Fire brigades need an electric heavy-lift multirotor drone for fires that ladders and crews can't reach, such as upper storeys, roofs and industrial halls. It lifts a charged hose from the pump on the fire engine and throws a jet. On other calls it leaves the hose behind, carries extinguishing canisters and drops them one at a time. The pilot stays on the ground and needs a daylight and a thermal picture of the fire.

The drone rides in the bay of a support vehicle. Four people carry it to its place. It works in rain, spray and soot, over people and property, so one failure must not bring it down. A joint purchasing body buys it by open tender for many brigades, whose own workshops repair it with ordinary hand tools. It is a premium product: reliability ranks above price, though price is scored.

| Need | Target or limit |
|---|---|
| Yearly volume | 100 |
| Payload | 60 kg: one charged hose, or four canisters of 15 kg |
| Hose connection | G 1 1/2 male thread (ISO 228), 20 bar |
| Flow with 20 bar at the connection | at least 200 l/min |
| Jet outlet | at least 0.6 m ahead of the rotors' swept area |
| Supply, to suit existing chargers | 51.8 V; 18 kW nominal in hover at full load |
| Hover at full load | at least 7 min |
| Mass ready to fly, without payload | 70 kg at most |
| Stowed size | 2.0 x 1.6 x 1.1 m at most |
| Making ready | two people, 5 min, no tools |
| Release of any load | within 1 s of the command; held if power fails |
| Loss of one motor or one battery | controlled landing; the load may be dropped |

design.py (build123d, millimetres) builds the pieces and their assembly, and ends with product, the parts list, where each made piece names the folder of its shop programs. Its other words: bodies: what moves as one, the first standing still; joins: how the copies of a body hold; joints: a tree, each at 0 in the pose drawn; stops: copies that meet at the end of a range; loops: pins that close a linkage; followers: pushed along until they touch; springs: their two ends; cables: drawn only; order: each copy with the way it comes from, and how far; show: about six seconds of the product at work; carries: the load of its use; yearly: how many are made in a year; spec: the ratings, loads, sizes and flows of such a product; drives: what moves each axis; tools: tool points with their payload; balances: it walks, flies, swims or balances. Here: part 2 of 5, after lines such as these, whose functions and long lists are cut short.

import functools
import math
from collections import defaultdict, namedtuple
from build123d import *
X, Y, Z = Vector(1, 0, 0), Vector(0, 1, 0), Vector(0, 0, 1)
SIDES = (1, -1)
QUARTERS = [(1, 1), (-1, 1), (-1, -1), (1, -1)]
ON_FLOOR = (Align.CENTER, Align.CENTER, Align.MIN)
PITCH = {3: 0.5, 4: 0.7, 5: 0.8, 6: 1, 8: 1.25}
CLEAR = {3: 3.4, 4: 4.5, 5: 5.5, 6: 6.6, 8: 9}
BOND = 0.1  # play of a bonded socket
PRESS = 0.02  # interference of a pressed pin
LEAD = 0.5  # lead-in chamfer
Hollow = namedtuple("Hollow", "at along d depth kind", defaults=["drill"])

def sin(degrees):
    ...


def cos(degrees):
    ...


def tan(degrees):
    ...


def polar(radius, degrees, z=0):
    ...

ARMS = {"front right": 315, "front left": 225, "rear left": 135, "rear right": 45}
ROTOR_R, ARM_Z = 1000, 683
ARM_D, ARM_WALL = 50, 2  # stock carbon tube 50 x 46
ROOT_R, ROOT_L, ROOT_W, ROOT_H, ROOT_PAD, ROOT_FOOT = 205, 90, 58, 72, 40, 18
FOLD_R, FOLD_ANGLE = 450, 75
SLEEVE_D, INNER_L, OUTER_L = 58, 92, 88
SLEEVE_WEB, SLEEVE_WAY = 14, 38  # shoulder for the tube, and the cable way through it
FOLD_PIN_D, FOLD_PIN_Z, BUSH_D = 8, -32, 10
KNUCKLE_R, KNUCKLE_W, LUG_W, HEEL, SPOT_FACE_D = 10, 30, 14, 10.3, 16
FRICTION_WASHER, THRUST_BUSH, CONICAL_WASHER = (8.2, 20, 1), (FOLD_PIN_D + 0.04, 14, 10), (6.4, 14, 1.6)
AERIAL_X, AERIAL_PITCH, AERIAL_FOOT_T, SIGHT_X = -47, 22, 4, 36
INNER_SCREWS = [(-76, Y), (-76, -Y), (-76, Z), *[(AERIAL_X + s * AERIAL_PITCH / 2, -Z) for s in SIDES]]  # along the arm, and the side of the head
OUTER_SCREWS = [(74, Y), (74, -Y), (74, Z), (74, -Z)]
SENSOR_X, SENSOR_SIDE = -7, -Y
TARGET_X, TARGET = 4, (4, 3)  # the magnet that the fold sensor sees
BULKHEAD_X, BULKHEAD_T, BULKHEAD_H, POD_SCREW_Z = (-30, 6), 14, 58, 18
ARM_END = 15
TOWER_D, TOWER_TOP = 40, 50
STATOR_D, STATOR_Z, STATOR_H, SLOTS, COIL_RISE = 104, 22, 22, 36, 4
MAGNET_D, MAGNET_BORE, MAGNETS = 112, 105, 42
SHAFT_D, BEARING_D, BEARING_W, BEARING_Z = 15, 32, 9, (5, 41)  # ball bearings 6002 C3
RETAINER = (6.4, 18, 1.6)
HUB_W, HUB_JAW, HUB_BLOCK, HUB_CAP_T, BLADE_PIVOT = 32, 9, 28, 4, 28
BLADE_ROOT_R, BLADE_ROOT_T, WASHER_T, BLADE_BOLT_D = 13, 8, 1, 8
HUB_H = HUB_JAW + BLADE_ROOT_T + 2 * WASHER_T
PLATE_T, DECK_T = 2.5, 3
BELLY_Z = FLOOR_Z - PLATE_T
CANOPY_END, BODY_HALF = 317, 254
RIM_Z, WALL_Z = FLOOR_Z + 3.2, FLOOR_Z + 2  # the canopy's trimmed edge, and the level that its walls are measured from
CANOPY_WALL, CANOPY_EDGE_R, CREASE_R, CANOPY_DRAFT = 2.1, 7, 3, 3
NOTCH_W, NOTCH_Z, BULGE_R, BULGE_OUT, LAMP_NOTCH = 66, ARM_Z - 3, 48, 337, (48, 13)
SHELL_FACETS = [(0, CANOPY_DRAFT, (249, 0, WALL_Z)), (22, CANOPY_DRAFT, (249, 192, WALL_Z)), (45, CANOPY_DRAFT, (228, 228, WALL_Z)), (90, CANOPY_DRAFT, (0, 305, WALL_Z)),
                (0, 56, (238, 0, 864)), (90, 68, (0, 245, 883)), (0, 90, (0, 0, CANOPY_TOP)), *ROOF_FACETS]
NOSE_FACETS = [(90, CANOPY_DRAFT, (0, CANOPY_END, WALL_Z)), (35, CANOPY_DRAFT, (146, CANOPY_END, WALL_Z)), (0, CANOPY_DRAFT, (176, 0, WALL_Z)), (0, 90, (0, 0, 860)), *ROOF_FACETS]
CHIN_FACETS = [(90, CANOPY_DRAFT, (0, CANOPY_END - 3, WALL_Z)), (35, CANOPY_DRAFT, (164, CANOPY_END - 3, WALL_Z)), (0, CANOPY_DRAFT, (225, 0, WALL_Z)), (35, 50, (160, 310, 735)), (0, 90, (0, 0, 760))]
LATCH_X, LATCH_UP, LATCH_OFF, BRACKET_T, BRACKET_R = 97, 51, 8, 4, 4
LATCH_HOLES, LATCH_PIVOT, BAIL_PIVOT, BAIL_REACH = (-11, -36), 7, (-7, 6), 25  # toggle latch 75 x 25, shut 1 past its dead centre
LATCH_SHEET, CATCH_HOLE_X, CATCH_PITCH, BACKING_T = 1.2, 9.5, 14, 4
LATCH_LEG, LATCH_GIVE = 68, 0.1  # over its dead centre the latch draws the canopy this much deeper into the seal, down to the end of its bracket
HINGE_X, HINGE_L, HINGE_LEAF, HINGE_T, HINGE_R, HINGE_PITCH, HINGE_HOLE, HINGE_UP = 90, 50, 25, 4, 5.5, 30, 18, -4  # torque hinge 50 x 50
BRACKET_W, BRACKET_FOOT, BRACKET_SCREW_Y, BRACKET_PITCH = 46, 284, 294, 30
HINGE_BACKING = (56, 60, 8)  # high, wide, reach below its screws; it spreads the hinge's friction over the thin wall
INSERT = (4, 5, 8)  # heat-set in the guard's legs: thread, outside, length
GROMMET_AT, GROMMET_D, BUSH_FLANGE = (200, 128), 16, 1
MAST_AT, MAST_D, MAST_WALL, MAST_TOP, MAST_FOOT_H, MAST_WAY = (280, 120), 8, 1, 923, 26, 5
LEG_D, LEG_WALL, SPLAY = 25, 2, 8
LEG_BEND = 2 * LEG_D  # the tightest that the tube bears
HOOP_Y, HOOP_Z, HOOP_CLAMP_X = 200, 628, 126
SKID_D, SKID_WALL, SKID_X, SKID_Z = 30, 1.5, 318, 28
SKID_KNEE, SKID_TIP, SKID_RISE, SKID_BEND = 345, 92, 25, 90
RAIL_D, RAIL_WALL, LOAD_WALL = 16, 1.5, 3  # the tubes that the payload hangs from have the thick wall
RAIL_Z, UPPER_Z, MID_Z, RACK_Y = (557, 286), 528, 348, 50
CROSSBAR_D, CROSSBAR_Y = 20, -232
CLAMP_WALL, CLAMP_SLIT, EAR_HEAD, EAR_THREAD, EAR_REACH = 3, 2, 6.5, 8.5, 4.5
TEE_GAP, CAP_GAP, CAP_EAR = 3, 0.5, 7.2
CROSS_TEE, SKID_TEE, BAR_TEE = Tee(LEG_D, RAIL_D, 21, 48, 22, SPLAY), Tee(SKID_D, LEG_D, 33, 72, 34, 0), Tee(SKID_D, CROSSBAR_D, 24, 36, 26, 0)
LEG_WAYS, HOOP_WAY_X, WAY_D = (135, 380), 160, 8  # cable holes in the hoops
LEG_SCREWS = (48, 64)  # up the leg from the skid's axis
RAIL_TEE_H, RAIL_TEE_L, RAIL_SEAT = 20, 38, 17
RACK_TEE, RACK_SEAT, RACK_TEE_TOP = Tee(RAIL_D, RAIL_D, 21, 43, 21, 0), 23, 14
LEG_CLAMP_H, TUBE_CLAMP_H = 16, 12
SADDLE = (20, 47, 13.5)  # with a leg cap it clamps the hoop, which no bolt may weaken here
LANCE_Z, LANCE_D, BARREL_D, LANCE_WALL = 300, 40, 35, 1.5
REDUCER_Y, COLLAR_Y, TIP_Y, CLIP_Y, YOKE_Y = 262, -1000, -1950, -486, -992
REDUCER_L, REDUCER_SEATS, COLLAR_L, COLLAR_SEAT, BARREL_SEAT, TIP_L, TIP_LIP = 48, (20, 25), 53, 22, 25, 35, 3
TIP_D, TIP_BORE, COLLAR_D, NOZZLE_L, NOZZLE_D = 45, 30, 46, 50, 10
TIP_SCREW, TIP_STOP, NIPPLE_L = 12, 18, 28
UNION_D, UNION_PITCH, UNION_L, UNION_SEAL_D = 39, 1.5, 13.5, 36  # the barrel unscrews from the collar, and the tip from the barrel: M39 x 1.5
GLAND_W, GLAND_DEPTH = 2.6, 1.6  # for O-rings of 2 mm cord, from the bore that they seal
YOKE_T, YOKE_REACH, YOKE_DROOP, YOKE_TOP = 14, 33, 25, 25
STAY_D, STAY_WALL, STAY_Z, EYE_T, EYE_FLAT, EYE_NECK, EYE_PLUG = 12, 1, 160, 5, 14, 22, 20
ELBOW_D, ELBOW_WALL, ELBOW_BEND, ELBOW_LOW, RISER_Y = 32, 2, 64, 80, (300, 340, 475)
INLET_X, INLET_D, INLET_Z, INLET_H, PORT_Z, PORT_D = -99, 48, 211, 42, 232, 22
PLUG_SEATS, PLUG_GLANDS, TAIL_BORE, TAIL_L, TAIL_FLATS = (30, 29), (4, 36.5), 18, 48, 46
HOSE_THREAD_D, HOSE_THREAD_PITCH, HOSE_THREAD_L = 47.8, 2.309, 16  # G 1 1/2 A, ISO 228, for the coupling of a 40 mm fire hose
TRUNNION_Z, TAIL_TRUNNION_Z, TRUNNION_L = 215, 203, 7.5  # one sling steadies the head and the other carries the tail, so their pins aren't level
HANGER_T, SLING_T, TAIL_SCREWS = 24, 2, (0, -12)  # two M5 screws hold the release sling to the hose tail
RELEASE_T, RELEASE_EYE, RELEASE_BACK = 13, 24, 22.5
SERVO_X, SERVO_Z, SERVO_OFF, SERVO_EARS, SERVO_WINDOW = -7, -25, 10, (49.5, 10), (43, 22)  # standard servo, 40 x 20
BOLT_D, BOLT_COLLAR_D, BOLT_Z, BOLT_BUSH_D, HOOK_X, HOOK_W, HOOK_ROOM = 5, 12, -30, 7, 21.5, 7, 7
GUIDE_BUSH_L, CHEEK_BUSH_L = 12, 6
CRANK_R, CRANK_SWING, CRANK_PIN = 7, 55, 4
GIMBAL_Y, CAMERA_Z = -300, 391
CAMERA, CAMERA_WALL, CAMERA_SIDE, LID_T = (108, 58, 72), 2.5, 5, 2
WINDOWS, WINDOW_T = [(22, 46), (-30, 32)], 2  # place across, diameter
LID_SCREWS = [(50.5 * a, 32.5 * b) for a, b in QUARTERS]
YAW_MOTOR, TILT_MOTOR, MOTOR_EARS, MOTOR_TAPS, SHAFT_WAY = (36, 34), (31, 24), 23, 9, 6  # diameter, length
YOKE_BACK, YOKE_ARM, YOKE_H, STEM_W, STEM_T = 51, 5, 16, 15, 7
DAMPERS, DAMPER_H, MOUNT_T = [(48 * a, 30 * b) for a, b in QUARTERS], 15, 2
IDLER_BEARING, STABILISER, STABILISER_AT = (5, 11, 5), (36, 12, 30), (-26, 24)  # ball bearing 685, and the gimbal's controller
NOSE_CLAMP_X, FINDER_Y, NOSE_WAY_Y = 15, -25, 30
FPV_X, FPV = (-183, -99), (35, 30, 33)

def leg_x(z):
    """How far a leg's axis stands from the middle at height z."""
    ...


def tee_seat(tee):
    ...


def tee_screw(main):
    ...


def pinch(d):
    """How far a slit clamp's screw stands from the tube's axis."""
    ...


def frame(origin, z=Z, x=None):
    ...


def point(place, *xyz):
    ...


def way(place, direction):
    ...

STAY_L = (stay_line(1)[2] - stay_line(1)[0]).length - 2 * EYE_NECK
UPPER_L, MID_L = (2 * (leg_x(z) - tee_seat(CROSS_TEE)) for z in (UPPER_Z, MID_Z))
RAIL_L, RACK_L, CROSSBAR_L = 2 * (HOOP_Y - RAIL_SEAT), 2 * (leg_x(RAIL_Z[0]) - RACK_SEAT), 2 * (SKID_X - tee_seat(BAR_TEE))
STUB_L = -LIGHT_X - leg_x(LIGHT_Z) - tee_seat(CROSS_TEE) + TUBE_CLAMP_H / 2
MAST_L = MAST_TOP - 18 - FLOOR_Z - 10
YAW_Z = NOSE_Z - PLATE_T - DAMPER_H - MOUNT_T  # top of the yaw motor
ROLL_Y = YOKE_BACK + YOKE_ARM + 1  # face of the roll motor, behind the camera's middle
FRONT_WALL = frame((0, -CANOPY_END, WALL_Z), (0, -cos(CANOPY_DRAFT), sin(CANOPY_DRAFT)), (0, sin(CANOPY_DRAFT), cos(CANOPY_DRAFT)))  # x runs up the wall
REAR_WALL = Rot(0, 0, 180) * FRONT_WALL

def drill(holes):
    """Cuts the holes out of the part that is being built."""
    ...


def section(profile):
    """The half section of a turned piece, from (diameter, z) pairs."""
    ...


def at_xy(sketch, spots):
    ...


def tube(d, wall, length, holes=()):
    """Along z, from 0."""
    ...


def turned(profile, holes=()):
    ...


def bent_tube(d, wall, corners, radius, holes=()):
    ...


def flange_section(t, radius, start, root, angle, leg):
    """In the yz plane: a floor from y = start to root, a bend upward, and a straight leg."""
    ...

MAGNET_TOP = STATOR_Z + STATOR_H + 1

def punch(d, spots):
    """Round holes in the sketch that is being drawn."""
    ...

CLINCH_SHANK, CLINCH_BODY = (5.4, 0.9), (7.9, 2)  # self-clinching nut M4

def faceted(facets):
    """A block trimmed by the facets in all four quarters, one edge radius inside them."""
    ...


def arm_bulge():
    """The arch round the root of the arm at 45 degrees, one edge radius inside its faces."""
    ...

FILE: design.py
@functools.cache
def hood(inset):
    """The canopy as a solid body, `inset` inside its skin; it runs on below the rim."""
    shell, nose, chin, bulge = (offset(core, CANOPY_EDGE_R - inset, kind=Kind.ARC) for core in (*map(faceted, (SHELL_FACETS, NOSE_FACETS, CHIN_FACETS)), arm_bulge()))
    pair, skirt = [bulge, bulge.mirror(Plane.YZ)], Plane.XY.offset(WALL_Z - 15 - inset)
    with BuildPart() as body:
        for lump in (shell, nose, chin):
            add(lump.split(skirt))
        add([arch.split(skirt) for b in pair for arch in (b, b.mirror(Plane.XZ))])
        fillet([e for e in body.edges(Select.NEW) if e.center().Z > skirt.origin.Z + 1], CREASE_R + inset)
    return body.part


CATCH_UP = LATCH_UP + BAIL_REACH
CANOPY_HOLES = [*[Hollow(point(FRONT_WALL, CATCH_UP + CATCH_HOLE_X, a * LATCH_X + b * CATCH_PITCH / 2, 0), way(FRONT_WALL, -Z), CLEAR[4], 4) for a, b in QUARTERS],
                *[Hollow(point(REAR_WALL, HINGE_UP + HINGE_HOLE, a * HINGE_X + b * HINGE_PITCH / 2, 0), way(REAR_WALL, -Z), CLEAR[4], 4) for a, b in QUARTERS]]


def make_canopy():
    skin, room = hood(0), hood(CANOPY_WALL)
    with BuildPart() as canopy:
        add(skin)
        add(room, mode=Mode.SUBTRACT)
        split(bisect_by=Plane.XY.offset(RIM_Z))
        for a in ARMS.values():
            with BuildSketch(Plane(polar(280, a, NOTCH_Z), x_dir=polar(1, a + 90), z_dir=polar(1, a))):
                with Locations((0, -NOTCH_W / 2)):
                    SlotCenterToCenter(NOTCH_W, NOTCH_W, rotation=90)
            extrude(amount=80, mode=Mode.SUBTRACT)
        with BuildSketch(Plane((0, -CANOPY_END, RIM_Z), x_dir=X, z_dir=-Y)):
            Rectangle(LAMP_NOTCH[0], 2 * LAMP_NOTCH[1])
        extrude(amount=8, both=True, mode=Mode.SUBTRACT)
        drill(CANOPY_HOLES)
    return canopy.part


def bracket_root(off, up):
    """Where the foot of a bracket ends, if its leg's outer face stands `off` the canopy's wall."""
    reach = BRACKET_R + BRACKET_T
    centre_z = BELLY_Z - BRACKET_T + reach if up else BELLY_Z - reach
    return CANOPY_END - (centre_z - WALL_Z) * tan(CANOPY_DRAFT) + (off - reach) / cos(CANOPY_DRAFT)


LATCH_BEND, HINGE_BEND = (bracket_root(LATCH_OFF, True), 90 + CANOPY_DRAFT, BRACKET_R), (bracket_root(0, False), 90 - CANOPY_DRAFT, BRACKET_R)
LATCH_WALL = Pos(0, 0, BRACKET_T - BELLY_Z) * REAR_WALL * Pos(0, 0, LATCH_OFF)  # the leg's face, in the bracket's coordinates
HINGE_WALL = Rot(0, 180, 0) * Pos(0, 0, -BELLY_Z) * REAR_WALL
FOOT_HOLES = [Hollow((s * BRACKET_PITCH / 2, BRACKET_SCREW_Y, 0), Z, 4, BRACKET_T, "tap") for s in SIDES]
LATCH_BRACKET_HOLES = [*FOOT_HOLES, *[Hollow(point(LATCH_WALL, LATCH_UP + x, 0, 0), way(LATCH_WALL, -Z), 4, BRACKET_T, "tap") for x in LATCH_HOLES]]
HINGE_BRACKET_HOLES = [*FOOT_HOLES, *[Hollow(point(HINGE_WALL, HINGE_UP - HINGE_HOLE, s * HINGE_PITCH / 2, 0), way(HINGE_WALL, -Z), 4, BRACKET_T, "tap") for s in SIDES]]


def make_latch_bracket():
    with BuildPart() as bracket:
        extrude(flange_section(BRACKET_T, BRACKET_R, BRACKET_FOOT, *LATCH_BEND[:2], LATCH_LEG), amount=BRACKET_W / 2, both=True)
        with BuildSketch(Plane(LATCH_WALL)) as waist:
            Polygon((2, 25), (8, 15), (56, 15), (64, 9), (70, 9), (70, 25), align=None)
            mirror(about=Plane.XZ)
        extrude(amount=-BRACKET_T - 1, mode=Mode.SUBTRACT)
        drill(LATCH_BRACKET_HOLES)
    return bracket.part


def make_hinge_bracket():
    with BuildPart() as bracket:
        extrude(flange_section(BRACKET_T, BRACKET_R, BRACKET_FOOT, *HINGE_BEND[:2], 17), amount=BRACKET_W / 2, both=True)
        drill(HINGE_BRACKET_HOLES)
    return bracket.part


def strip_holes(pitch, t, tapped):
    return [Hollow((0, s * pitch / 2, t), -Z, *((4, t, "tap") if tapped else (CLEAR[4], t))) for s in SIDES]


def strip(pitch, low, high, t, tapped):
    with BuildPart() as part:
        with BuildSketch():
            with Locations(((low + high) / 2, 0)):
                RectangleRounded(high - low, pitch + 12, 2)
        extrude(amount=t)
        drill(strip_holes(pitch, t, tapped))
    return part.part


def make_catch_packer():
    """Its lower edge stops the canopy on the latch bracket."""
    seat = point(LATCH_WALL.inverse(), 0, LATCH_BEND[0], BRACKET_R + BRACKET_T).X + LATCH_LEG + LATCH_GIVE
    return strip(CATCH_PITCH, seat - CATCH_UP - CATCH_HOLE_X, 7, LATCH_OFF, False)


def make_catch_backing():
    return strip(CATCH_PITCH, -12, 12, BACKING_T, True)


def make_hinge_backing():
    high, wide, below = HINGE_BACKING
    with BuildPart() as backing:
        with BuildSketch():
            with Locations((high / 2 - below, 0)):
                RectangleRounded(high, wide, 6)
        extrude(amount=BACKING_T)
        drill(strip_holes(HINGE_PITCH, BACKING_T, True))
    return backing.part


# ---- Landing frame ----
LEG_END = Vector(SKID_X - tee_seat(SKID_TEE) * sin(SPLAY), 0, SKID_Z + tee_seat(SKID_TEE) * cos(SPLAY))
HOOP_CORNERS = [(-LEG_END.X, 0, LEG_END.Z), (-leg_x(HOOP_Z), 0, HOOP_Z), (leg_x(HOOP_Z), 0, HOOP_Z), tuple(LEG_END)]
HOOP_WAYS = [(x, LEG_D / 2, z) for x, z in [(HOOP_WAY_X, HOOP_Z), *[(leg_x(z), z) for z in LEG_WAYS]]]
HOOP_HOLES = [*[Hollow((s * (SKID_X - up * sin(SPLAY) + LEG_D / 2 * cos(SPLAY)), 0, SKID_Z + up * cos(SPLAY) + LEG_D / 2 * sin(SPLAY)),
                       (-s * cos(SPLAY), 0, -sin(SPLAY)), 4.2, LEG_WALL + 1) for s in SIDES for up in LEG_SCREWS],
              *[Hollow(spot, -Y, WAY_D, 2 * LEG_WALL) for spot in HOOP_WAYS]]
SKID_END = (SKID_KNEE + SKID_TIP * cos(SKID_RISE), SKID_TIP * sin(SKID_RISE))
SKID_CORNERS = [(0, -SKID_END[0], SKID_END[1]), (0, -SKID_KNEE, 0), (0, SKID_KNEE, 0), (0, *SKID_END)]


def make_hoop():
    return bent_tube(LEG_D, LEG_WALL, HOOP_CORNERS, LEG_BEND, HOOP_HOLES)


def make_skid():
    return bent_tube(SKID_D, SKID_WALL, SKID_CORNERS, SKID_BEND)


PLUG_D = SKID_D - 2 * SKID_WALL - BOND
PLUG_PROFILE = [(20, -14), (PLUG_D - 2, -14), (PLUG_D, -12), (PLUG_D, 0), (SKID_D + 1, 0), (SKID_D + 1, 3), (SKID_D - 1, 4), (0, 4), (0, 0), (20, 0)]


def make_skid_plug():
    return turned(PLUG_PROFILE)


SADDLE_HOLES = [Hollow((0, s * tee_screw(LEG_D), 0), -Z, 4, SADDLE[2], "tap") for s in SIDES]  # the plate's screws enter from above, the cap's from below


def make_hoop_saddle():
    with BuildPart() as saddle:
        Box(*SADDLE, align=(Align.CENTER, Align.CENTER, Align.MAX))
        with Locations((0, 0, HOOP_Z - BELLY_Z)):
            Cylinder(LEG_D / 2, SADDLE[0], rotation=(0, 90, 0), mode=Mode.SUBTRACT)
        drill(SADDLE_HOLES)
    return saddle.part


def tee_holes(tee):
    lean = Rot(tee.lean, 0, 0)
    holes = [Hollow((0, 0, tee.length), -Z, tee.branch + BOND, tee.length - tee_seat(tee), "bore"),
             *[Hollow(point(lean, s * tee_screw(tee.main), 0, TEE_GAP), way(lean, Z), 4, tee.main / 2 + 1.5, "tap") for s in SIDES]]
    if tee == SKID_TEE:
        holes += [Hollow((tee.boss / 2, 0, up), -X, 4, 5, "tap") for up in LEG_SCREWS]
    return holes


def tee_body(tee):
    """The socket points up z; the clamped tube runs along y, and leans about x."""
    lean = Rot(tee.lean, 0, 0)
    with BuildPart() as body:
        with BuildSketch():
            RectangleRounded(2 * tee_screw(tee.main) + 9, tee.width, 4)
        extrude(amount=tee.main / 2 + 4)
        Cylinder(tee.boss / 2, tee.length, align=ON_FLOOR)
        split(bisect_by=Plane(lean * Pos(0, 0, TEE_GAP)))
        with Locations(lean):
            Cylinder(tee.main / 2, 2 * tee.width, rotation=(90, 0, 0), mode=Mode.SUBTRACT)
        drill(tee_holes(tee))
    return body.part


def make_cross_tee():
    return tee_body(CROSS_TEE)


def make_skid_tee():
    return tee_body(SKID_TEE)


def make_crossbar_tee():
    return tee_body(BAR_TEE)


def cap_holes(main):
    return [Hollow((s * tee_screw(main), 0, CAP_GAP + CAP_EAR), -Z, CLEAR[4], CAP_EAR) for s in SIDES]


def tee_cap(main, width):
    with BuildPart() as cap:
        with BuildSketch(Plane.XZ) as side:
            Circle(main / 2 + CLAMP_WALL)
            Rectangle(2 * tee_screw(main) + 9, 2 * (CAP_GAP + CAP_EAR))
            fillet([v for v in side.vertices() if abs(v.X) < tee_screw(main) and abs(v.Y) > 1], 2.7)
            Circle(main / 2, mode=Mode.SUBTRACT)
        extrude(amount=width / 2, both=True)
        split(bisect_by=Plane.XY.offset(CAP_GAP))
        drill(cap_holes(main))
    return cap.part


def make_leg_cap():
    return tee_cap(LEG_D, 18)


def make_skid_cap():
    return tee_cap(SKID_D, 22)


def pinch_holes(d):
    return [Hollow((pinch(d), EAR_HEAD, 0), -Y, CLEAR[4], EAR_HEAD), Hollow((pinch(d), 0, 0), -Y, 4, EAR_THREAD, "tap")]


def clamp_face(d, arm=None):
    """A slit ring with its ears toward +x, and perhaps an arm (bearing, width, length)."""
    outer = d / 2 + CLAMP_WALL
    with BuildSketch() as face:
        Circle(outer)
        with Locations((0, -EAR_THREAD)):
            Rectangle(pinch(d) + EAR_REACH, EAR_THREAD + EAR_HEAD, align=Align.MIN)
        if arm:
            with Locations(Rot(0, 0, arm[0])):
                Rectangle(arm[2], arm[1], align=(Align.MIN, Align.CENTER))
        fillet([v for v in face.vertices() if abs(math.hypot(v.X, v.Y) - outer) < 0.01 and abs(v.Y) > 0.01], 2.7)
        fillet(face.vertices().group_by(Axis.X)[-1], 1)
        Circle(d / 2, mode=Mode.SUBTRACT)
        Rectangle(2 * pinch(d), CLAMP_SLIT, align=(Align.MIN, Align.CENTER), mode=Mode.SUBTRACT)
    return face.sketch


def clamp_holes(d, height):
    return [Hollow((0, 0, height / 2), -Z, d, height, "bore"), *pinch_holes(d)]


def slit_clamp(d, height, arm=None, holes=()):
    with BuildPart() as clamp:
        extrude(clamp_face(d, arm), amount=height / 2, both=True)
        drill([*clamp_holes(d, height), *holes])
    return clamp.part


def make_leg_clamp():
    return slit_clamp(LEG_D, LEG_CLAMP_H)


def make_tube_clamp():
    return slit_clamp(RAIL_D, TUBE_CLAMP_H)


RAIL_TEE_HOLES = [Hollow((0, -RAIL_TEE_L, 0), Y, RAIL_D + BOND, RAIL_TEE_L - RAIL_SEAT, "bore")]


def make_rail_tee():
    return slit_clamp(LEG_D, RAIL_TEE_H, (270, RAIL_TEE_H, RAIL_TEE_L), RAIL_TEE_HOLES)


RACK_TEE_HOLES = [Hollow((RACK_TEE.length, 0, 0), -X, RAIL_D + BOND, RACK_TEE.length - RACK_SEAT, "bore"),
                  *[Hollow((s * tee_screw(RAIL_D), 0, TEE_GAP), Z, 4, RACK_TEE_TOP - TEE_GAP, "tap") for s in SIDES]]


def make_rack_tee():
    """It lies on a side rail, which runs along y; a cap closes it from below."""
    ear, half = tee_screw(RAIL_D) + 4.5, RACK_TEE.boss / 2
    with BuildPart() as tee:
        with BuildSketch(Plane.XZ) as side:
            Polygon((-ear, TEE_GAP), (ear + 1, TEE_GAP), (ear + 1, -half), (RACK_TEE.length, -half), (RACK_TEE.length, half), (ear, RACK_TEE_TOP), (-ear, RACK_TEE_TOP), align=None)
            fillet(at_xy(side, [(ear + 1, TEE_GAP), (-ear, RACK_TEE_TOP)]), 2.7)
            Circle(RAIL_D / 2, mode=Mode.SUBTRACT)
        extrude(amount=RACK_TEE.width / 2, both=True)
        drill(RACK_TEE_HOLES)
    return tee.part


def make_rail_cap():
    return tee_cap(RAIL_D, 18)


def make_side_rail():
    return tube(RAIL_D, RAIL_WALL, RAIL_L)


def make_load_rail():
    return tube(RAIL_D, LOAD_WALL, RAIL_L)


def make_rack_tube():
    return tube(RAIL_D, LOAD_WALL, RACK_L)


def make_camera_tube():
    return tube(RAIL_D, RAIL_WALL, UPPER_L)


def make_lance_tube():
    return tube(RAIL_D, LOAD_WALL, MID_L)


def make_hose_tube():
    return tube(RAIL_D, LOAD_WALL, MID_L)


def make_light_stub():
    return tube(RAIL_D, RAIL_WALL, STUB_L)


def make_crossbar():
    return tube(CROSSBAR_D, RAIL_WALL, CROSSBAR_L)


# ---- Lance ----
HANGER_BACK = TEE_GAP + 10
HANGER_HOLES = [Hollow((LANCE_Z - MID_Z, 10, 0), -Y, RAIL_D + BOND, 10 + HANGER_BACK, "bore"),
                *[Hollow((s * tee_screw(LANCE_D), -TEE_GAP, 0), -Y, 4, HANGER_BACK - TEE_GAP, "tap") for s in SIDES]]


def make_lance_hanger():
    """Its eye for the cross tube lies toward -x. A cap closes it from +y, so that the lance comes out sideways."""
    ear, top, outer = tee_screw(LANCE_D) + 4.5, LANCE_Z - MID_Z - 12, LANCE_D / 2 + CLAMP_WALL
    with BuildPart() as hanger:
        with BuildSketch() as face:
            Circle(outer)
            with Locations((0, -TEE_GAP)):
                Rectangle(2 * ear, 2 * ear, align=(Align.CENTER, Align.MIN), mode=Mode.SUBTRACT)
            Polygon((ear, -HANGER_BACK), (ear, -TEE_GAP), (-ear - 2, -TEE_GAP), (-ear - 2, 10), (top, 10), (top, -HANGER_BACK), align=None)
            fillet([v for v in face.vertices() if abs(math.hypot(v.X, v.Y) - outer) < 0.01 and v.Y < -TEE_GAP - 1] + at_xy(face, [(-ear - 2, -TEE_GAP)]), 2.7)
            Circle(LANCE_D / 2, mode=Mode.SUBTRACT)
        extrude(amount=HANGER_T / 2, both=True)
        drill(HANGER_HOLES)
    return hanger.part


def make_lance_cap():
    return tee_cap(LANCE_D, 20)


def gland(bore, z):
    """A groove from z upward, in a spigot that slides in that bore."""
    return [(bore - 0.1, z), (bore - 2 * GLAND_DEPTH, z), (bore - 2 * GLAND_DEPTH, z + GLAND_W), (bore - 0.1, z + GLAND_W)]


def socket_wall(d, mouth, floor):
    """A bonded socket that opens upward, from its mouth to its floor."""
    return [(d + BOND + 2 * LEAD, mouth), (d + BOND, mouth - LEAD), (d + BOND, floor)]


def union_profile(outside, length, tubes, seats, way_d):
    """A sleeve with a socket at each end; the first is at z = 0."""
    a, b = (d + BOND for d in tubes)
    return [(a + 2 * LEAD, 0), (outside - 1, 0), (outside, 0.5), (outside, length - 1), (outside - 2, length), (b + 2 * LEAD, length), (b, length - LEAD),
            (b, length - seats[1]), (way_d, length - seats[1]), (way_d, seats[0]), (a, seats[0]), (a, LEAD)]


REDUCER_PROFILE = union_profile(COLLAR_D - 1, REDUCER_L, (ELBOW_D, LANCE_D), REDUCER_SEATS, ELBOW_D - 2 * ELBOW_WALL)
UNION_CORE, UNION_RELIEF, UNION_WAY, UNION_DEPTH = UNION_D - 1.6, UNION_D - 2.3, 28, 28
COLLAR_PROFILE = [(LANCE_D + BOND + 2 * LEAD, 0), (COLLAR_D - 1, 0), (COLLAR_D, 0.5), (COLLAR_D, COLLAR_L - 1), (COLLAR_D - 2, COLLAR_L), (UNION_D + 1, COLLAR_L),
                  *[(d, COLLAR_L - depth) for d, depth in ((UNION_D, LEAD), (UNION_D, UNION_L), (UNION_CORE, UNION_L), (UNION_CORE, UNION_L + 3), (UNION_SEAL_D, UNION_L + 5),
                                                           (UNION_SEAL_D, UNION_DEPTH), (UNION_WAY, UNION_DEPTH))],
                  (UNION_WAY, COLLAR_SEAT), (LANCE_D + BOND, COLLAR_SEAT), (LANCE_D + BOND, LEAD)]
NIPPLE_GLAND, NIPPLE_END, NIPPLE_THREAD = -24, LEAD - UNION_DEPTH, (-13, -3)  # from its shoulder
NIPPLE_PROFILE = [(UNION_WAY, NIPPLE_END), (UNION_SEAL_D - 1.1, NIPPLE_END), (UNION_SEAL_D - 0.1, NIPPLE_END + LEAD), *gland(UNION_SEAL_D, NIPPLE_GLAND), (UNION_SEAL_D - 0.1, NIPPLE_THREAD[0]),
                  (UNION_D - 2, NIPPLE_THREAD[0]), (UNION_D, NIPPLE_THREAD[0] + 1), (UNION_D, NIPPLE_THREAD[1]), (UNION_RELIEF, NIPPLE_THREAD[1]), (UNION_RELIEF, 0), (COLLAR_D - 2, 0),
                  (COLLAR_D - 2, 6), (BARREL_D + 5, 9), (BARREL_D + 5, NIPPLE_L - 1), (BARREL_D + 3, NIPPLE_L), *socket_wall(BARREL_D, NIPPLE_L, NIPPLE_L - BARREL_SEAT), (UNION_WAY, NIPPLE_L - BARREL_SEAT)]
NOZZLE_BORE, NOZZLE_GLAND = 32, 38
TIP_PROFILE = [(TIP_BORE + 2, 0), (TIP_D - 4, 0), (TIP_D, 2), (TIP_D, TIP_L - 1), (TIP_D - 2, TIP_L), (UNION_D + 1, TIP_L), (UNION_D, TIP_L - LEAD), (UNION_D, TIP_L - UNION_L),
               (UNION_CORE, TIP_L - UNION_L), (UNION_CORE, TIP_STOP), (NOZZLE_BORE + 0.2, TIP_STOP), (NOZZLE_BORE + 0.2, TIP_LIP), (TIP_BORE, TIP_LIP), (TIP_BORE, 1)]
TIP_HOLES = [Hollow((TIP_D / 2, 0, TIP_SCREW), -X, 5, 7, "tap")]
SEAT_THREAD, SEAT_SHOULDER, SEAT_FLOOR = (TIP_L - UNION_L + LEAD, TIP_L - 2), TIP_LIP + NOZZLE_L + 0.2, TIP_LIP + NOZZLE_L + 3  # from the tip's face
SEAT_END = SEAT_FLOOR + BARREL_SEAT
SEAT_PROFILE = [(NOZZLE_BORE + 1.4, TIP_STOP), (UNION_D - 2, TIP_STOP), (UNION_D - 2, SEAT_THREAD[0]), (UNION_D, SEAT_THREAD[0] + 1), (UNION_D, SEAT_THREAD[1]), (UNION_RELIEF, SEAT_THREAD[1]),
                (UNION_RELIEF, TIP_L + 1), (BARREL_D + 5, TIP_L + 1), (BARREL_D + 5, SEAT_END - 1), (BARREL_D + 3, SEAT_END), *socket_wall(BARREL_D, SEAT_END, SEAT_FLOOR), (UNION_WAY, SEAT_FLOOR),
                (UNION_WAY, SEAT_SHOULDER), (NOZZLE_BORE, SEAT_SHOULDER), (NOZZLE_BORE, TIP_STOP + 2)]
NOZZLE_OUT = NOZZLE_BORE - 0.1
NOZZLE_RELIEF = [(NOZZLE_OUT - less, TIP_SCREW - TIP_LIP + z) for less, z in ((0, -2.6), (5, -2.6), (5, 2.6), (0, 2.6))]  # by this groove the tip's screw draws the nozzle out
NOZZLE_PROFILE = [(TIP_BORE - 2, 0), (NOZZLE_OUT, 0), *NOZZLE_RELIEF, *gland(NOZZLE_BORE, NOZZLE_GLAND), (NOZZLE_OUT, NOZZLE_L - 1), (NOZZLE_OUT - 2, NOZZLE_L), (26, NOZZLE_L),
                  (NOZZLE_D, 28), (NOZZLE_D, 20), (22, 20), (22, 5)]


def make_lance_reducer():
    return turned(REDUCER_PROFILE)


def make_lance_collar():
    return turned(COLLAR_PROFILE)


def make_barrel_nipple():
    return turned(NIPPLE_PROFILE)


def make_nozzle_seat():
    return turned(SEAT_PROFILE)


def make_lance_tip():
    return turned(TIP_PROFILE, TIP_HOLES)


def make_nozzle():
    return turned(NOZZLE_PROFILE)


YOKE_FINS = [frame(polar(YOKE_REACH, 90 - s * (90 + YOKE_DROOP)), (s * sin(YOKE_DROOP), cos(YOKE_DROOP), 0), Z) for s in SIDES]
YOKE_HOLES = [Hollow((0, 0, YOKE_T / 2), -Z, LANCE_D + BOND, YOKE_T, "bore"), Hollow((0, YOKE_TOP, 0), -Y, 4, 6, "tap"),
              *[Hollow(point(fin, 0, 0, -EYE_T / 2), way(fin, -Z), 4, 7, "tap") for fin in YOKE_FINS]]


def make_stay_yoke():
    with BuildPart() as yoke:
        with BuildSketch() as face:
            Circle(COLLAR_D / 2)
            Polygon(polar(COLLAR_D / 2, 56), (4.5, YOKE_TOP), (-4.5, YOKE_TOP), polar(COLLAR_D / 2, 124), align=None)  # boss for the screw that clocks the yoke while its bond cures
            for s, fin in zip(SIDES, YOKE_FINS):
                with Locations(point(fin, 0, 0, -EYE_T / 2 - 3.5) - fin.position * (5 / YOKE_REACH)):
                    Rectangle(22, 7, rotation=-s * YOKE_DROOP)
            fillet([v for v in face.vertices() if abs(math.hypot(v.X, v.Y) - COLLAR_D / 2) < 0.01 and v.Y < -1], 2.7)
        extrude(amount=YOKE_T / 2, both=True)
        drill(YOKE_HOLES)
    return yoke.part


EYE_PLUG_D = STAY_D - 2 * STAY_WALL - BOND
EYE_PROFILE = [(0, -4.5), (STAY_D - 4, -4.5), (STAY_D, -2.5), (STAY_D, EYE_NECK), (EYE_PLUG_D, EYE_NECK), (EYE_PLUG_D, EYE_NECK + EYE_PLUG - LEAD),
               (EYE_PLUG_D - 2 * LEAD, EYE_NECK + EYE_PLUG), (0, EYE_NECK + EYE_PLUG)]
EYE_HOLES = [Hollow((EYE_T / 2, 0, 0), -X, CLEAR[4], EYE_T)]


def make_stay_eye():
    with BuildPart() as eye:
        revolve(section(EYE_PROFILE), Axis.Z)
        with Locations(*[(s * (EYE_T + STAY_D) / 2, 0, 0) for s in SIDES]):
            Box(STAY_D, STAY_D, 2 * EYE_FLAT, mode=Mode.SUBTRACT)
        drill(EYE_HOLES)
    return eye.part


def make_stay():
    return tube(STAY_D, STAY_WALL, STAY_L)


def make_stay_clip():
    """Two open jaws that keep the stays when they are unscrewed from the legs."""
    jaws = [(s * (LANCE_D / 2 + 3 + STAY_D / 2 + 3), 0) for s in SIDES]
    with BuildPart() as clip:
        with BuildSketch():
            Circle(LANCE_D / 2 + 2)
            Rectangle(2 * jaws[0][0], 5)
            with Locations(*jaws):
                Circle(STAY_D / 2 + 1.8)
                Circle(STAY_D / 2, mode=Mode.SUBTRACT)
            for x, _ in jaws:
                with Locations((x + math.copysign(STAY_D / 2, x), 0)):
                    Rectangle(STAY_D, STAY_D - 2, mode=Mode.SUBTRACT)
            Circle(LANCE_D / 2 + 0.1, mode=Mode.SUBTRACT)
        extrude(amount=6, both=True)
    return clip.part


PORT_L, PORT_SEAT = 24, 12
ELBOW_CORNERS = [(INLET_X, HOOP_Y + INLET_D / 2 + PORT_L - PORT_SEAT, PORT_Z), (INLET_X, RISER_Y[0], PORT_Z), (INLET_X, RISER_Y[1], ELBOW_LOW),
                 (0, RISER_Y[2], ELBOW_LOW), (0, RISER_Y[2], LANCE_Z), (0, REDUCER_Y - REDUCER_SEATS[0], LANCE_Z)]


def make_inlet_elbow():
    return bent_tube(ELBOW_D, ELBOW_WALL, ELBOW_CORNERS, ELBOW_BEND)


PORT_UP = PORT_Z - INLET_Z
INLET_STEP = PORT_UP + PORT_D / 2 + 1  # the upper seal passes the port in the wider bore
INLET_PROFILE = [(PLUG_SEATS[0] + 1.4, 0), (INLET_D - 1, 0), (INLET_D, 0.5), (INLET_D, INLET_H - 2), (INLET_D - 4, INLET_H), (PLUG_SEATS[1], INLET_H),
                 (PLUG_SEATS[1], INLET_STEP + 1.5), (PLUG_SEATS[0], INLET_STEP), (PLUG_SEATS[0], 2)]
INLET_HOLES = [Hollow((0, INLET_D / 2, PORT_UP), -Y, PORT_D, INLET_D / 2 - 9), Hollow((INLET_D / 2, 0, TRUNNION_Z - INLET_Z), -X, 4, 5.6, "blind")]
PORT_PROFILE = [(TAIL_BORE, -7), (PORT_D - BOND - 2 * LEAD, -7), (PORT_D - BOND, LEAD - 7), (PORT_D - BOND, 0), (PORT_D + 4, 0), (PORT_D + 4, 4), (ELBOW_D + 6, 9), (ELBOW_D + 6, PORT_L),
                *socket_wall(ELBOW_D, PORT_L, PORT_L - PORT_SEAT), (ELBOW_D - 2 * ELBOW_WALL, PORT_L - PORT_SEAT), (TAIL_BORE, 3)]


def make_inlet_head():
    return turned(INLET_PROFILE, INLET_HOLES)


def make_inlet_port():
    return turned(PORT_PROFILE)


HOSE_THREAD, TAIL_WAIST = (-TAIL_L, HOSE_THREAD_L - TAIL_L), PLUG_SEATS[0] - 3
TAIL_PROFILE = [(38, -TAIL_L), (HOSE_THREAD_D - 3, -TAIL_L), (HOSE_THREAD_D, 1.5 - TAIL_L), (HOSE_THREAD_D, HOSE_THREAD[1]), (44, HOSE_THREAD[1]), (44, HOSE_THREAD[1] + 5),
                (HOSE_THREAD_D, HOSE_THREAD[1] + 5), (HOSE_THREAD_D, -1), (HOSE_THREAD_D - 1, -0.5), (PLUG_SEATS[0] - 0.1, -0.5), *gland(PLUG_SEATS[0], PLUG_GLANDS[0]), (PLUG_SEATS[0] - 0.1, 9), (TAIL_WAIST, 9),
                (TAIL_WAIST, INLET_STEP + 1), (PLUG_SEATS[1] - 0.1, INLET_STEP + 1), *gland(PLUG_SEATS[1], PLUG_GLANDS[1]), (PLUG_SEATS[1] - 0.1, INLET_H - 1), (PLUG_SEATS[1] - 2, INLET_H),
                (0, INLET_H), (0, INLET_STEP), (TAIL_BORE, INLET_STEP), (TAIL_BORE, -20)]
TAIL_HOLES = [Hollow((0, TAIL_WAIST / 2, PORT_UP), -Y, TAIL_BORE - 1, TAIL_WAIST / 2 - 2),
              *[Hollow((-TAIL_FLATS / 2, 0, TAIL_TRUNNION_Z - INLET_Z + z), X, 5, 9, "blind") for z in TAIL_SCREWS]]


def make_hose_tail():
    """The origin is the head's mouth. The flats seat the sling's spacers, and take a spanner."""
    with BuildPart() as tail:
        revolve(section(TAIL_PROFILE), Axis.Z)
        with Locations(*[(s * (TAIL_FLATS / 2 + 2), 0, HOSE_THREAD[1] + 1) for s in SIDES]):
            Box(4, INLET_D, TAIL_L, align=ON_FLOOR, mode=Mode.SUBTRACT)
        drill(TAIL_HOLES)
    return tail.part


def sling(length, eye, screw, spots=(0,)):
    """A link from the trunnion at the origin up x to an eye."""
    holes = [(x, 0) for x in spots]
    with BuildPart() as link:
        with BuildSketch():
            with Locations(((length + spots[-1]) / 2, 0)):
                Rectangle(length - spots[-1], 11)
            with Locations(*holes):
                Circle(screw + 1.5)
            with Locations((length, 0)):
                Circle(eye / 2 + 2.8)
            punch(eye, [(length, 0)])
            punch(CLEAR[screw], holes)
        extrude(amount=SLING_T)
    return link.part


def make_fixed_sling():
    return sling(MID_Z - TRUNNION_Z, RAIL_D + 0.3, 4)


def make_release_sling():
    """It carries the hose tail and the whole hose on the release's bolt, and drops with them."""
    eye = BOLT_D + 0.5
    return sling(MID_Z + BOLT_Z - TAIL_TRUNNION_Z - (eye - BOLT_SHANK_D) / 2, eye, 5, TAIL_SCREWS)


# ---- Releases ----
SERVO_MIDDLE = SERVO_X - SERVO_OFF
GUIDE_X, CHEEK_X = SERVO_MIDDLE + SERVO_WINDOW[0] / 2, HOOK_X + HOOK_W / 2 + CHEEK_BUSH_L
SERVO_SCREWS = [(SERVO_MIDDLE + s * SERVO_EARS[0] / 2, SERVO_Z + s * SERVO_EARS[1] / 2) for s in SIDES]
RELEASE_HOLES = [Hollow((8, 0, 0), -X, RAIL_D + 0.05, 16, "bore"), Hollow((CHEEK_X, 0, BOLT_Z), -X, BOLT_BUSH_D - PRESS, CHEEK_X - GUIDE_X, "ream"),
                 Hollow((0, 0, RELEASE_EYE / 2), -Z, 4, 5, "tap"), *[Hollow((x, RELEASE_BACK, z), -Y, 3, 8.5, "blind") for x, z in SERVO_SCREWS]]


def make_release_body():
    top, low = SERVO_Z + SERVO_WINDOW[1] / 2, SERVO_Z - SERVO_WINDOW[1] / 2 - 3
    with BuildPart() as body:
        with BuildSketch(Plane.XZ) as face:  # guide and cheek for the bolt
            Polygon((-20, top), (GUIDE_X, top), (GUIDE_X, low), (CHEEK_X, low), (CHEEK_X, -12), (20, -9), (-20, -9), align=None)
            fillet(at_xy(face, [(GUIDE_X, top)]), 2.7)
            fillet(at_xy(face, [(CHEEK_X, low), (CHEEK_X, -12), (-20, -9)]), 2)
            with Locations((HOOK_X, BOLT_Z + BOLT_D / 2 + HOOK_ROOM - 15)):  # the load's ring hangs in this slot, between straight walls
                SlotCenterToCenter(30, HOOK_W, rotation=90, mode=Mode.SUBTRACT)
        extrude(amount=RELEASE_T / 2, both=True)
        with BuildSketch(Plane.XZ.offset(-RELEASE_T / 2)):  # frame for the servo
            with Locations((SERVO_MIDDLE, SERVO_Z)):
                RectangleRounded(SERVO_EARS[0] + 8.5, SERVO_WINDOW[1] + 6, 2)
                RectangleRounded(*SERVO_WINDOW, 2.7, mode=Mode.SUBTRACT)
        extrude(amount=RELEASE_T / 2 - RELEASE_BACK)
        with BuildSketch(Plane.YZ):
            Circle(RELEASE_EYE / 2)
            Rectangle(RELEASE_EYE, RELEASE_EYE / 2, align=(Align.CENTER, Align.MAX))
        extrude(amount=8, both=True)
        drill(RELEASE_HOLES)
    return body.part

BOLT_GROOVE = CRANK_PIN / 2 + 0.1
BOLT_SHANK_D, BOLT_SHANK = BOLT_D - 0.05, (BOLT_GROOVE + 2, 29.5)  # hardened, ground and greased
BOLT_PROFILE = [(0, -BOLT_SHANK[0]), (BOLT_COLLAR_D, -BOLT_SHANK[0]), (BOLT_COLLAR_D, -BOLT_GROOVE), (4, -BOLT_GROOVE), (4, BOLT_GROOVE), (BOLT_COLLAR_D, BOLT_GROOVE),
                (BOLT_COLLAR_D, BOLT_SHANK[0]), *[(BOLT_SHANK_D, z) for z in BOLT_SHANK], (BOLT_SHANK_D - 1, BOLT_SHANK[1] + 1), (0, BOLT_SHANK[1] + 1)]


def make_release_bolt():
    return turned(BOLT_PROFILE)


# ---- Gimbal ----
def spider(half_width):
    """A plate with an arm to each damper."""
    with BuildSketch() as face:
        RectangleRounded(2 * half_width, 44, 6)
        for x, y in DAMPERS[:2]:
            SlotCenterToCenter(2 * math.hypot(x, y), 15, rotation=math.degrees(math.atan2(y, x)))
        punch(CLEAR[4], DAMPERS)
    return face.sketch


NOSE_SPOTS = [(s * NOSE_CLAMP_X, -HOOP_Y - pinch(RAIL_D) - GIMBAL_Y) for s in SIDES]


def make_nose_plate():
    with BuildPart() as plate:
        with BuildSketch():
            add(spider(23))
            with Locations((0, (NOSE_SPOTS[0][1] + 5 - 40) / 2)):
                RectangleRounded(46, NOSE_SPOTS[0][1] + 5 + 40, 4)
            punch(CLEAR[4], NOSE_SPOTS)
            punch(CLEAR[3], [(s * 12, FINDER_Y) for s in SIDES])
            punch(GROMMET_D, [(0, NOSE_WAY_Y)])
        extrude(amount=PLATE_T)
    return plate.part


def make_damper_plate():
    with BuildPart() as plate:
        with BuildSketch():
            add(spider(19))
            punch(CLEAR[3], [(s * MOTOR_TAPS, 0) for s in SIDES])
            punch(SHAFT_WAY + 2, [(0, 0)])
        extrude(amount=MOUNT_T)
    return plate.part


STEM_TOP, STEM_Y = YAW_Z - YAW_MOTOR[1] - CAMERA_Z, ROLL_Y + TILT_MOTOR[1]
STEM_HOLES = [*[Hollow((0, s * MOTOR_EARS, STEM_TOP), -Z, 3, STEM_T, "tap") for s in SIDES], Hollow((0, 0, STEM_TOP), -Z, SHAFT_WAY, STEM_T),
              *[Hollow((0, STEM_Y + STEM_T, s * MOTOR_TAPS), -Y, CLEAR[3], STEM_T) for s in SIDES], Hollow((0, STEM_Y + STEM_T, 0), -Y, SHAFT_WAY, STEM_T)]


def make_yaw_arm():
    """The origin is the camera's middle, where all three axes meet."""
    with BuildPart() as arm:
        with BuildSketch(Plane.YZ) as side:
            Polygon((-28, STEM_TOP - STEM_T), (STEM_Y, STEM_TOP - STEM_T), (STEM_Y, -15), (STEM_Y + STEM_T, -15), (STEM_Y + STEM_T, STEM_TOP), (-28, STEM_TOP), align=None)
            fillet(at_xy(side, [(STEM_Y, STEM_TOP - STEM_T)]), 20)
            fillet(at_xy(side, [(STEM_Y + STEM_T, STEM_TOP)]), 20 + STEM_T)
        extrude(amount=STEM_W / 2, both=True)
        drill(STEM_HOLES)
    return arm.part


PITCH_X, IDLER_X = -CAMERA[0] / 2 - TILT_MOTOR[1], CAMERA[0] / 2 + 1.5
ROLL_HOLES = [*[Hollow((s * MOTOR_EARS, ROLL_Y, 0), -Y, 3, YOKE_ARM + 1, "tap") for s in SIDES], Hollow((0, ROLL_Y, 0), -Y, SHAFT_WAY, YOKE_ARM + 1),
              *[Hollow((PITCH_X - YOKE_ARM, s * MOTOR_TAPS, 0), X, CLEAR[3], YOKE_ARM) for s in SIDES], Hollow((PITCH_X - YOKE_ARM, 0, 0), X, SHAFT_WAY, YOKE_ARM),
              Hollow((IDLER_X + YOKE_ARM, 0, 0), -X, IDLER_BEARING[1] - 0.01, YOKE_ARM, "ream")]


def make_roll_yoke():
    left, right = PITCH_X - YOKE_ARM, IDLER_X + YOKE_ARM
    with BuildPart() as yoke:
        with BuildSketch() as plan:
            Polygon((left, -14), (PITCH_X, -14), (PITCH_X, YOKE_BACK), (IDLER_X, YOKE_BACK), (IDLER_X, -8), (right, -8), (right, ROLL_Y), (left, ROLL_Y), align=None)
            fillet(at_xy(plan, [(PITCH_X, YOKE_BACK), (IDLER_X, YOKE_BACK)]), 6)
            fillet(at_xy(plan, [(left, ROLL_Y), (right, ROLL_Y)]), 11)
        extrude(amount=YOKE_H / 2, both=True)
        drill(ROLL_HOLES)
    return yoke.part


CASE_FRONT, CASE_BACK, BEZEL_T = -CAMERA[1] / 2, CAMERA[1] / 2, 1.5
CASE_HOLES = [*[Hollow((x, CASE_BACK, z), -Y, 3, 7, "blind") for x, z in LID_SCREWS], Hollow((CAMERA[0] / 2, 0, 0), -X, 5 - PRESS, CAMERA_SIDE, "ream"),
              *[Hollow((-CAMERA[0] / 2, s * MOTOR_EARS, 0), X, 3, CAMERA_SIDE, "tap") for s in SIDES], Hollow((-CAMERA[0] / 2, 0, 0), X, SHAFT_WAY, CAMERA_SIDE)]


def make_camera_case():
    front = Plane.XZ.offset(-CASE_FRONT)
    with BuildPart() as case:
        with BuildSketch(front):
            RectangleRounded(CAMERA[0], CAMERA[2], 3)
        extrude(amount=-CAMERA[1])
        with BuildSketch(front):  # bezel round both windows
            for x, d in WINDOWS:
                with Locations((x, 0)):
                    Circle(d / 2 + 3)
            (x0, d0), (x1, d1) = WINDOWS
            slope = math.degrees(math.acos((d1 - d0) / 2 / (x0 - x1)))
            Polygon(*[(x + (d / 2 + 3) * cos(slope), s * (d / 2 + 3) * sin(slope)) for (x, d), s in zip((*WINDOWS, *WINDOWS[::-1]), (1, 1, -1, -1))], align=None)
        extrude(amount=BEZEL_T)
        with BuildSketch(front.offset(-CAMERA_WALL)):
            RectangleRounded(CAMERA[0] - 2 * CAMERA_SIDE, CAMERA[2] - 2 * CAMERA_WALL, 8.5)
        extrude(amount=-CAMERA[1], mode=Mode.SUBTRACT)
        for x, d in WINDOWS:
            with Locations(frame((x, CASE_FRONT - BEZEL_T, 0), Y)):
                Cylinder(d / 2 + BOND, WINDOW_T + 0.5, align=ON_FLOOR, mode=Mode.SUBTRACT)
                Cylinder(d / 2 - 2, 10, align=ON_FLOOR, mode=Mode.SUBTRACT)
        drill(CASE_HOLES)
    return case.part


CORE_SCREWS = [[(x, s * d / 4) for s in SIDES] for x, d in WINDOWS]
STABILISER_HOLES = [Hollow((s * 10, 0, 0), Z, 3, 6, "tap") for s in SIDES]
STABILISER_SCREWS = [(STABILISER_AT[0] + h.at[0], STABILISER_AT[1]) for h in STABILISER_HOLES]


def make_camera_lid():
    with BuildPart() as lid:
        with BuildSketch():
            RectangleRounded(CAMERA[0], CAMERA[2], 3)
            punch(CLEAR[3], [*LID_SCREWS, *CORE_SCREWS[0], *CORE_SCREWS[1], *STABILISER_SCREWS])
        extrude(amount=LID_T)
    return lid.part


FPV_T, FPV_DROP = 1.5, 23
FPV_BEND = (FPV[0] / 2 - FPV_T, 90, FPV_T)
FPV_HOLES = [Hollow((0, s * (FPV[0] / 2 + FPV_T), FPV_DROP), -Y * s, CLEAR[3], FPV_T) for s in SIDES]


def make_camera_bracket():
    with BuildPart() as bracket:
        extrude(flange_section(FPV_T, FPV_T, 0, *FPV_BEND[:2], FPV_DROP + 2), amount=4.5, both=True)
        mirror(about=Plane.XZ)
        drill([*FPV_HOLES, Hollow((0, 0, 0), Z, CLEAR[4], FPV_T)])
    return bracket.part


# ---- Bought parts ----
KEY = {3: (2.5, 2), 4: (3, 2.5), 5: (4, 3), 6: (5, 4), 8: (6, 5)}  # cap head, button head
CAP_HEAD, BUTTON_HEAD = {3: 5.5, 4: 7, 5: 8.5, 6: 10, 8: 13}, {3: (5.7, 1.65), 4: (7.6, 2.2), 5: (9.5, 2.75), 6: (10.5, 3.3), 8: (14, 4.4)}
NUT = {5: (8, 4.7, 6.2), 6: (10, 5.2, 7), 8: (13, 6.8, 9.2)}


def key_socket(across, top, depth):
    return Solid.extrude(Face(Wire.make_polygon([polar(across / 2 / cos(30), 60 * k, top) for k in range(6)])), -Z * depth)


def make_cap_screw(d, length):
    with BuildPart() as screw:
        revolve(section([(0, -length), (d, -length), (d, 0), (CAP_HEAD[d], 0), (CAP_HEAD[d], d), (0, d)]), Axis.Z)
        add(key_socket(KEY[d][0], d, 0.55 * d), mode=Mode.SUBTRACT)
    return screw.part


def make_button_screw(d, length):
    across, high = BUTTON_HEAD[d]
    with BuildPart() as screw:
        revolve(section([(0, -length), (d, -length), (d, 0), (across, 0), (across, 0.2 * high), (0.8 * across, 0.7 * high), (0.45 * across, high), (0, high)]), Axis.Z)
        add(key_socket(KEY[d][1], high, 0.6 * high), mode=Mode.SUBTRACT)
    return screw.part


def make_set_screw():
    with BuildPart() as screw:
        revolve(section([(0, -5), (2.5, -5), (4, -4.25), (4, 0), (0, 0)]), Axis.Z)
        add(key_socket(2, 0, 2), mode=Mode.SUBTRACT)
    return screw.part


def hexagon(across, height, holes):
    with BuildPart() as part:
        with BuildSketch():
            RegularPolygon(across / 2, 6, major_radius=False)
        extrude(amount=height)
        drill(holes)
    return part.part


def make_lock_nut(d):
    across, body, total = NUT[d]
    with BuildPart() as nut:
        add(hexagon(across, body, []))
        Cylinder(0.46 * across, total, align=ON_FLOOR)
        Hole(d / 2)
    return nut.part


def make_dowel(d, length):
    return turned([(0, 0), (d - 0.8, 0), (d, 0.8), (d, length - 0.8), (d - 0.8, length), (0, length)])


def ring(bore, outside, height):
    return tube(outside, (outside - bore) / 2, height)


WASHER = {6: (6.4, 12, 1.6), 8: (8.4, 16, 1.6)}
BLADE_BOLT_L, BLADE_BOLT_PLAIN = HUB_H + HUB_CAP_T, HUB_H + HUB_CAP_T - HUB_JAW - WASHER_T


def make_washer(d):
    return ring(*WASHER[d])


# Shoulder screw ISO 7379
FOLD_BOLT_M = 6  # thread, major diameter
FOLD_BOLT_PITCH = 1  # thread pitch
FOLD_BOLT_B = 11  # thread length below the shoulder, neck included
FOLD_BOLT_NECK = 4.58  # neck diameter between thread and shoulder
FOLD_BOLT_NECKW = 2.6  # neck length, without thread
FOLD_BOLT_RELIEF = 2  # grinding relief under the head, where the shoulder doesn't guide
FOLD_BOLT_HEAD = 13  # head diameter
FOLD_BOLT_K = 5.5  # head height
FOLD_BOLT_HEX = 4  # hexagon socket, across flats
FOLD_BOLT_SOCKET = 3.3  # socket depth


def make_fold_bolt():
    down = (Align.CENTER, Align.CENTER, Align.MAX)
    with BuildPart() as screw:
        with Locations((0, 0, KNUCKLE_W + FOLD_BOLT_K)):
            Cylinder(FOLD_BOLT_HEAD / 2, FOLD_BOLT_K, align=down)
        chamfer(screw.edges().group_by(Axis.Z)[-1], 0.04 * FOLD_BOLT_HEAD)
        with BuildSketch(Plane.XY.offset(KNUCKLE_W + FOLD_BOLT_K)):
            RegularPolygon(FOLD_BOLT_HEX / 2, 6, major_radius=False)
        extrude(amount=-FOLD_BOLT_SOCKET, mode=Mode.SUBTRACT)
        with Locations((0, 0, KNUCKLE_W)):
            Cylinder(0.47 * FOLD_PIN_D, FOLD_BOLT_RELIEF, align=down)
        with Locations((0, 0, KNUCKLE_W - FOLD_BOLT_RELIEF)):
            Cylinder(FOLD_PIN_D / 2, KNUCKLE_W - FOLD_BOLT_RELIEF, align=down)  # the ground shoulder
        chamfer(screw.edges().group_by(Axis.Z)[0], 0.03 * FOLD_PIN_D)
        Cylinder(FOLD_BOLT_NECK / 2, FOLD_BOLT_NECKW, align=down)
        with Locations((0, 0, -FOLD_BOLT_NECKW)):
            Cylinder(FOLD_BOLT_M / 2, FOLD_BOLT_B - FOLD_BOLT_NECKW, align=down)  # the thread, at its major diameter
        chamfer(screw.edges().group_by(Axis.Z)[0], 0.6 * FOLD_BOLT_PITCH)
    return screw.part


def make_blade_bolt():
    with BuildPart() as bolt:
        add(make_button_screw(BLADE_BOLT_D, BLADE_BOLT_L))
        with Locations((0, 0, -BLADE_BOLT_PLAIN)):  # the ground shank
            add(ring(BLADE_BOLT_D - 0.05, BLADE_BOLT_D + 1, BLADE_BOLT_PLAIN), mode=Mode.SUBTRACT)
    return bolt.part


def make_clinch_nut():
    (shank, deep), (body, high) = CLINCH_SHANK, CLINCH_BODY
    return turned([(4, -deep), (shank, -deep), (shank, 0), (body, 0), (body, high), (4, high)])


def make_insert():
    with BuildPart() as insert:
        with Locations((0, 0, -INSERT[2])):
            add(ring(*INSERT))
    return insert.part


def make_fold_magnet():
    return turned([(0, 0), (TARGET[0], 0), TARGET, (0, TARGET[1])])


def make_mast():
    return tube(MAST_D, MAST_WALL, MAST_L)


def box_unit(size, radius, holes=(), centre=(0, 0, 0), axis=Axis.Z):
    with BuildPart() as unit:
        with Locations(centre):
            Box(*size)
        fillet(unit.edges().filter_by(axis), radius)
        drill(holes)
    return unit.part


def tapped(holes):
    """The threads of a bought unit, as the product lists them."""
    return [{"male": False, "d": h.d, "pitch": PITCH[h.d], "from": Vector(h.at), "to": Vector(h.at) + Vector(h.along) * h.depth} for h in holes if h.kind == "tap"]


def stud(d, length, pitch=None, plain=0):
    return [{"male": True, "d": d, "pitch": pitch or PITCH[d], "from": [0, 0, -plain], "to": [0, 0, -length]}]


def nut(d, length, pitch):
    return [{"male": False, "d": d, "pitch": pitch, "from": [0, 0, 0], "to": [0, 0, length]}]


ROOT_TUBE_L, ARM_TUBE_FROM = FOLD_R - SLEEVE_WEB - ROOT_R, FOLD_R + SLEEVE_WEB
ARM_TUBE_L = ROTOR_R + ARM_END - ARM_TUBE_FROM


def screw_holes(screws, start):
    """Holes in an arm's tube for the screws of a sleeve; the tube's z is the arm's x, and its x the arm's y."""
    return [Hollow((side.Y * ARM_D / 2, side.Z * ARM_D / 2, x - start), (-side.Y, -side.Z, 0), 4.2, ARM_WALL + 1) for x, side in screws]


def make_root_tube():
    return tube(ARM_D, ARM_WALL, ROOT_TUBE_L, [*screw_holes(INNER_SCREWS, ROOT_R - FOLD_R), Hollow((ARM_D / 2, 0, ROOT_L / 2), -X, CLEAR[5], ARM_D),
                                               *screw_holes([(AERIAL_X, -Z)], ROOT_R - FOLD_R)])


def make_arm_tube():
    return tube(ARM_D, ARM_WALL, ARM_TUBE_L, [*screw_holes(OUTER_SCREWS, SLEEVE_WEB), *screw_holes([(x, Z) for x in BULKHEAD_X], ARM_TUBE_FROM - ROTOR_R)])


def make_fold_bush():
    return ring(FOLD_PIN_D + 0.04, BUSH_D, LUG_W)


def make_friction_washer():
    return ring(*FRICTION_WASHER)


def make_thrust_bush():
    return ring(*THRUST_BUSH)


def make_conical_washer():
    """As it is pressed; it is 2 high when free."""
    bore, outside, high = CONICAL_WASHER
    return turned([(bore, 0.1), (outside - 1, 0), (outside, 0), (outside, high - 0.1), (bore + 1, high), (bore, high)])


def make_fold_sensor():
    with BuildPart() as sensor:
        with Locations(X * SENSOR_X + SENSOR_SIDE * SLEEVE_D / 2):
            Box(12, 7, 14)
        Cylinder(SLEEVE_D / 2, 60, rotation=(0, 90, 0), mode=Mode.SUBTRACT)
    return sensor.part


def make_stator():
    hub_d, yoke_d = TOWER_D + 4, 72
    with BuildPart() as stator:
        with BuildSketch(Plane.XY.offset(STATOR_Z)):
            Circle(yoke_d / 2)
            Circle(yoke_d / 2 - 4, mode=Mode.SUBTRACT)
            Circle(hub_d / 2)
            with PolarLocations((hub_d + yoke_d) / 4 - 1.5, 6):
                Rectangle((yoke_d - hub_d) / 2, 4)
            with PolarLocations((yoke_d + STATOR_D) / 4 - 0.5, SLOTS):  # teeth
                Rectangle((STATOR_D - yoke_d) / 2 + 1, 3)
            Circle(TOWER_D / 2, mode=Mode.SUBTRACT)
        extrude(amount=STATOR_H)
        with BuildSketch(Plane.XY.offset(STATOR_Z - COIL_RISE)):  # windings
            with PolarLocations((yoke_d + STATOR_D) / 4, SLOTS):
                Rectangle(13, 6)
        extrude(amount=STATOR_H + 2 * COIL_RISE)
    return stator.part


def make_magnet_ring():
    with BuildPart() as rotor:
        with BuildSketch(Plane.XY.offset(MAGNET_TOP)):
            Circle(MAGNET_D / 2)
            Circle(MAGNET_BORE / 2, mode=Mode.SUBTRACT)
            with PolarLocations(MAGNET_BORE / 2, MAGNETS):  # gaps between the magnets
                Rectangle(4, 1, mode=Mode.SUBTRACT)
        extrude(amount=-STATOR_H - 2)
    return rotor.part


def outer_ring(seal_d, bore, outside, width):
    return turned([(bore, 0), (outside, 0), (outside, width), (bore, width), (bore, width - 0.3), (seal_d, width - 0.3), (seal_d, 0.3), (bore, 0.3)])


def make_bearing_inner_ring():
    return ring(SHAFT_D, 20.4, BEARING_W)


def make_bearing_outer_ring():
    return outer_ring(20.5, 26.6, BEARING_D, BEARING_W)


def make_idler_inner_ring():
    return ring(IDLER_BEARING[0], 6.9, IDLER_BEARING[2])


def make_idler_outer_ring():
    return outer_ring(7, 9.1, *IDLER_BEARING[1:])


def make_retainer():
    return ring(*RETAINER)


def aerofoil(x, chord, angle, thick, ahead, high):
    """The section at x of a blade that moves toward +y."""
    nose, back, up = Vector(x, ahead, high), Vector(0, -cos(angle), -sin(angle)), Vector(0, -sin(angle), cos(angle))
    camber = 0.03 * chord if angle else 0
    stations = [(1, 0.06), (0.75, 0.3), (0.5, 0.45), (0.25, 0.5), (0.07, 0.33)]
    top, under = ([nose + back * chord * u + up * (4 * camber * u * (1 - u) + s * thick * t) for u, t in stations] for s in SIDES)
    return Wire([Edge.make_spline([*top, nose, *under[::-1]], parameters=list(range(11))), Edge.make_line(under[0], top[0])])
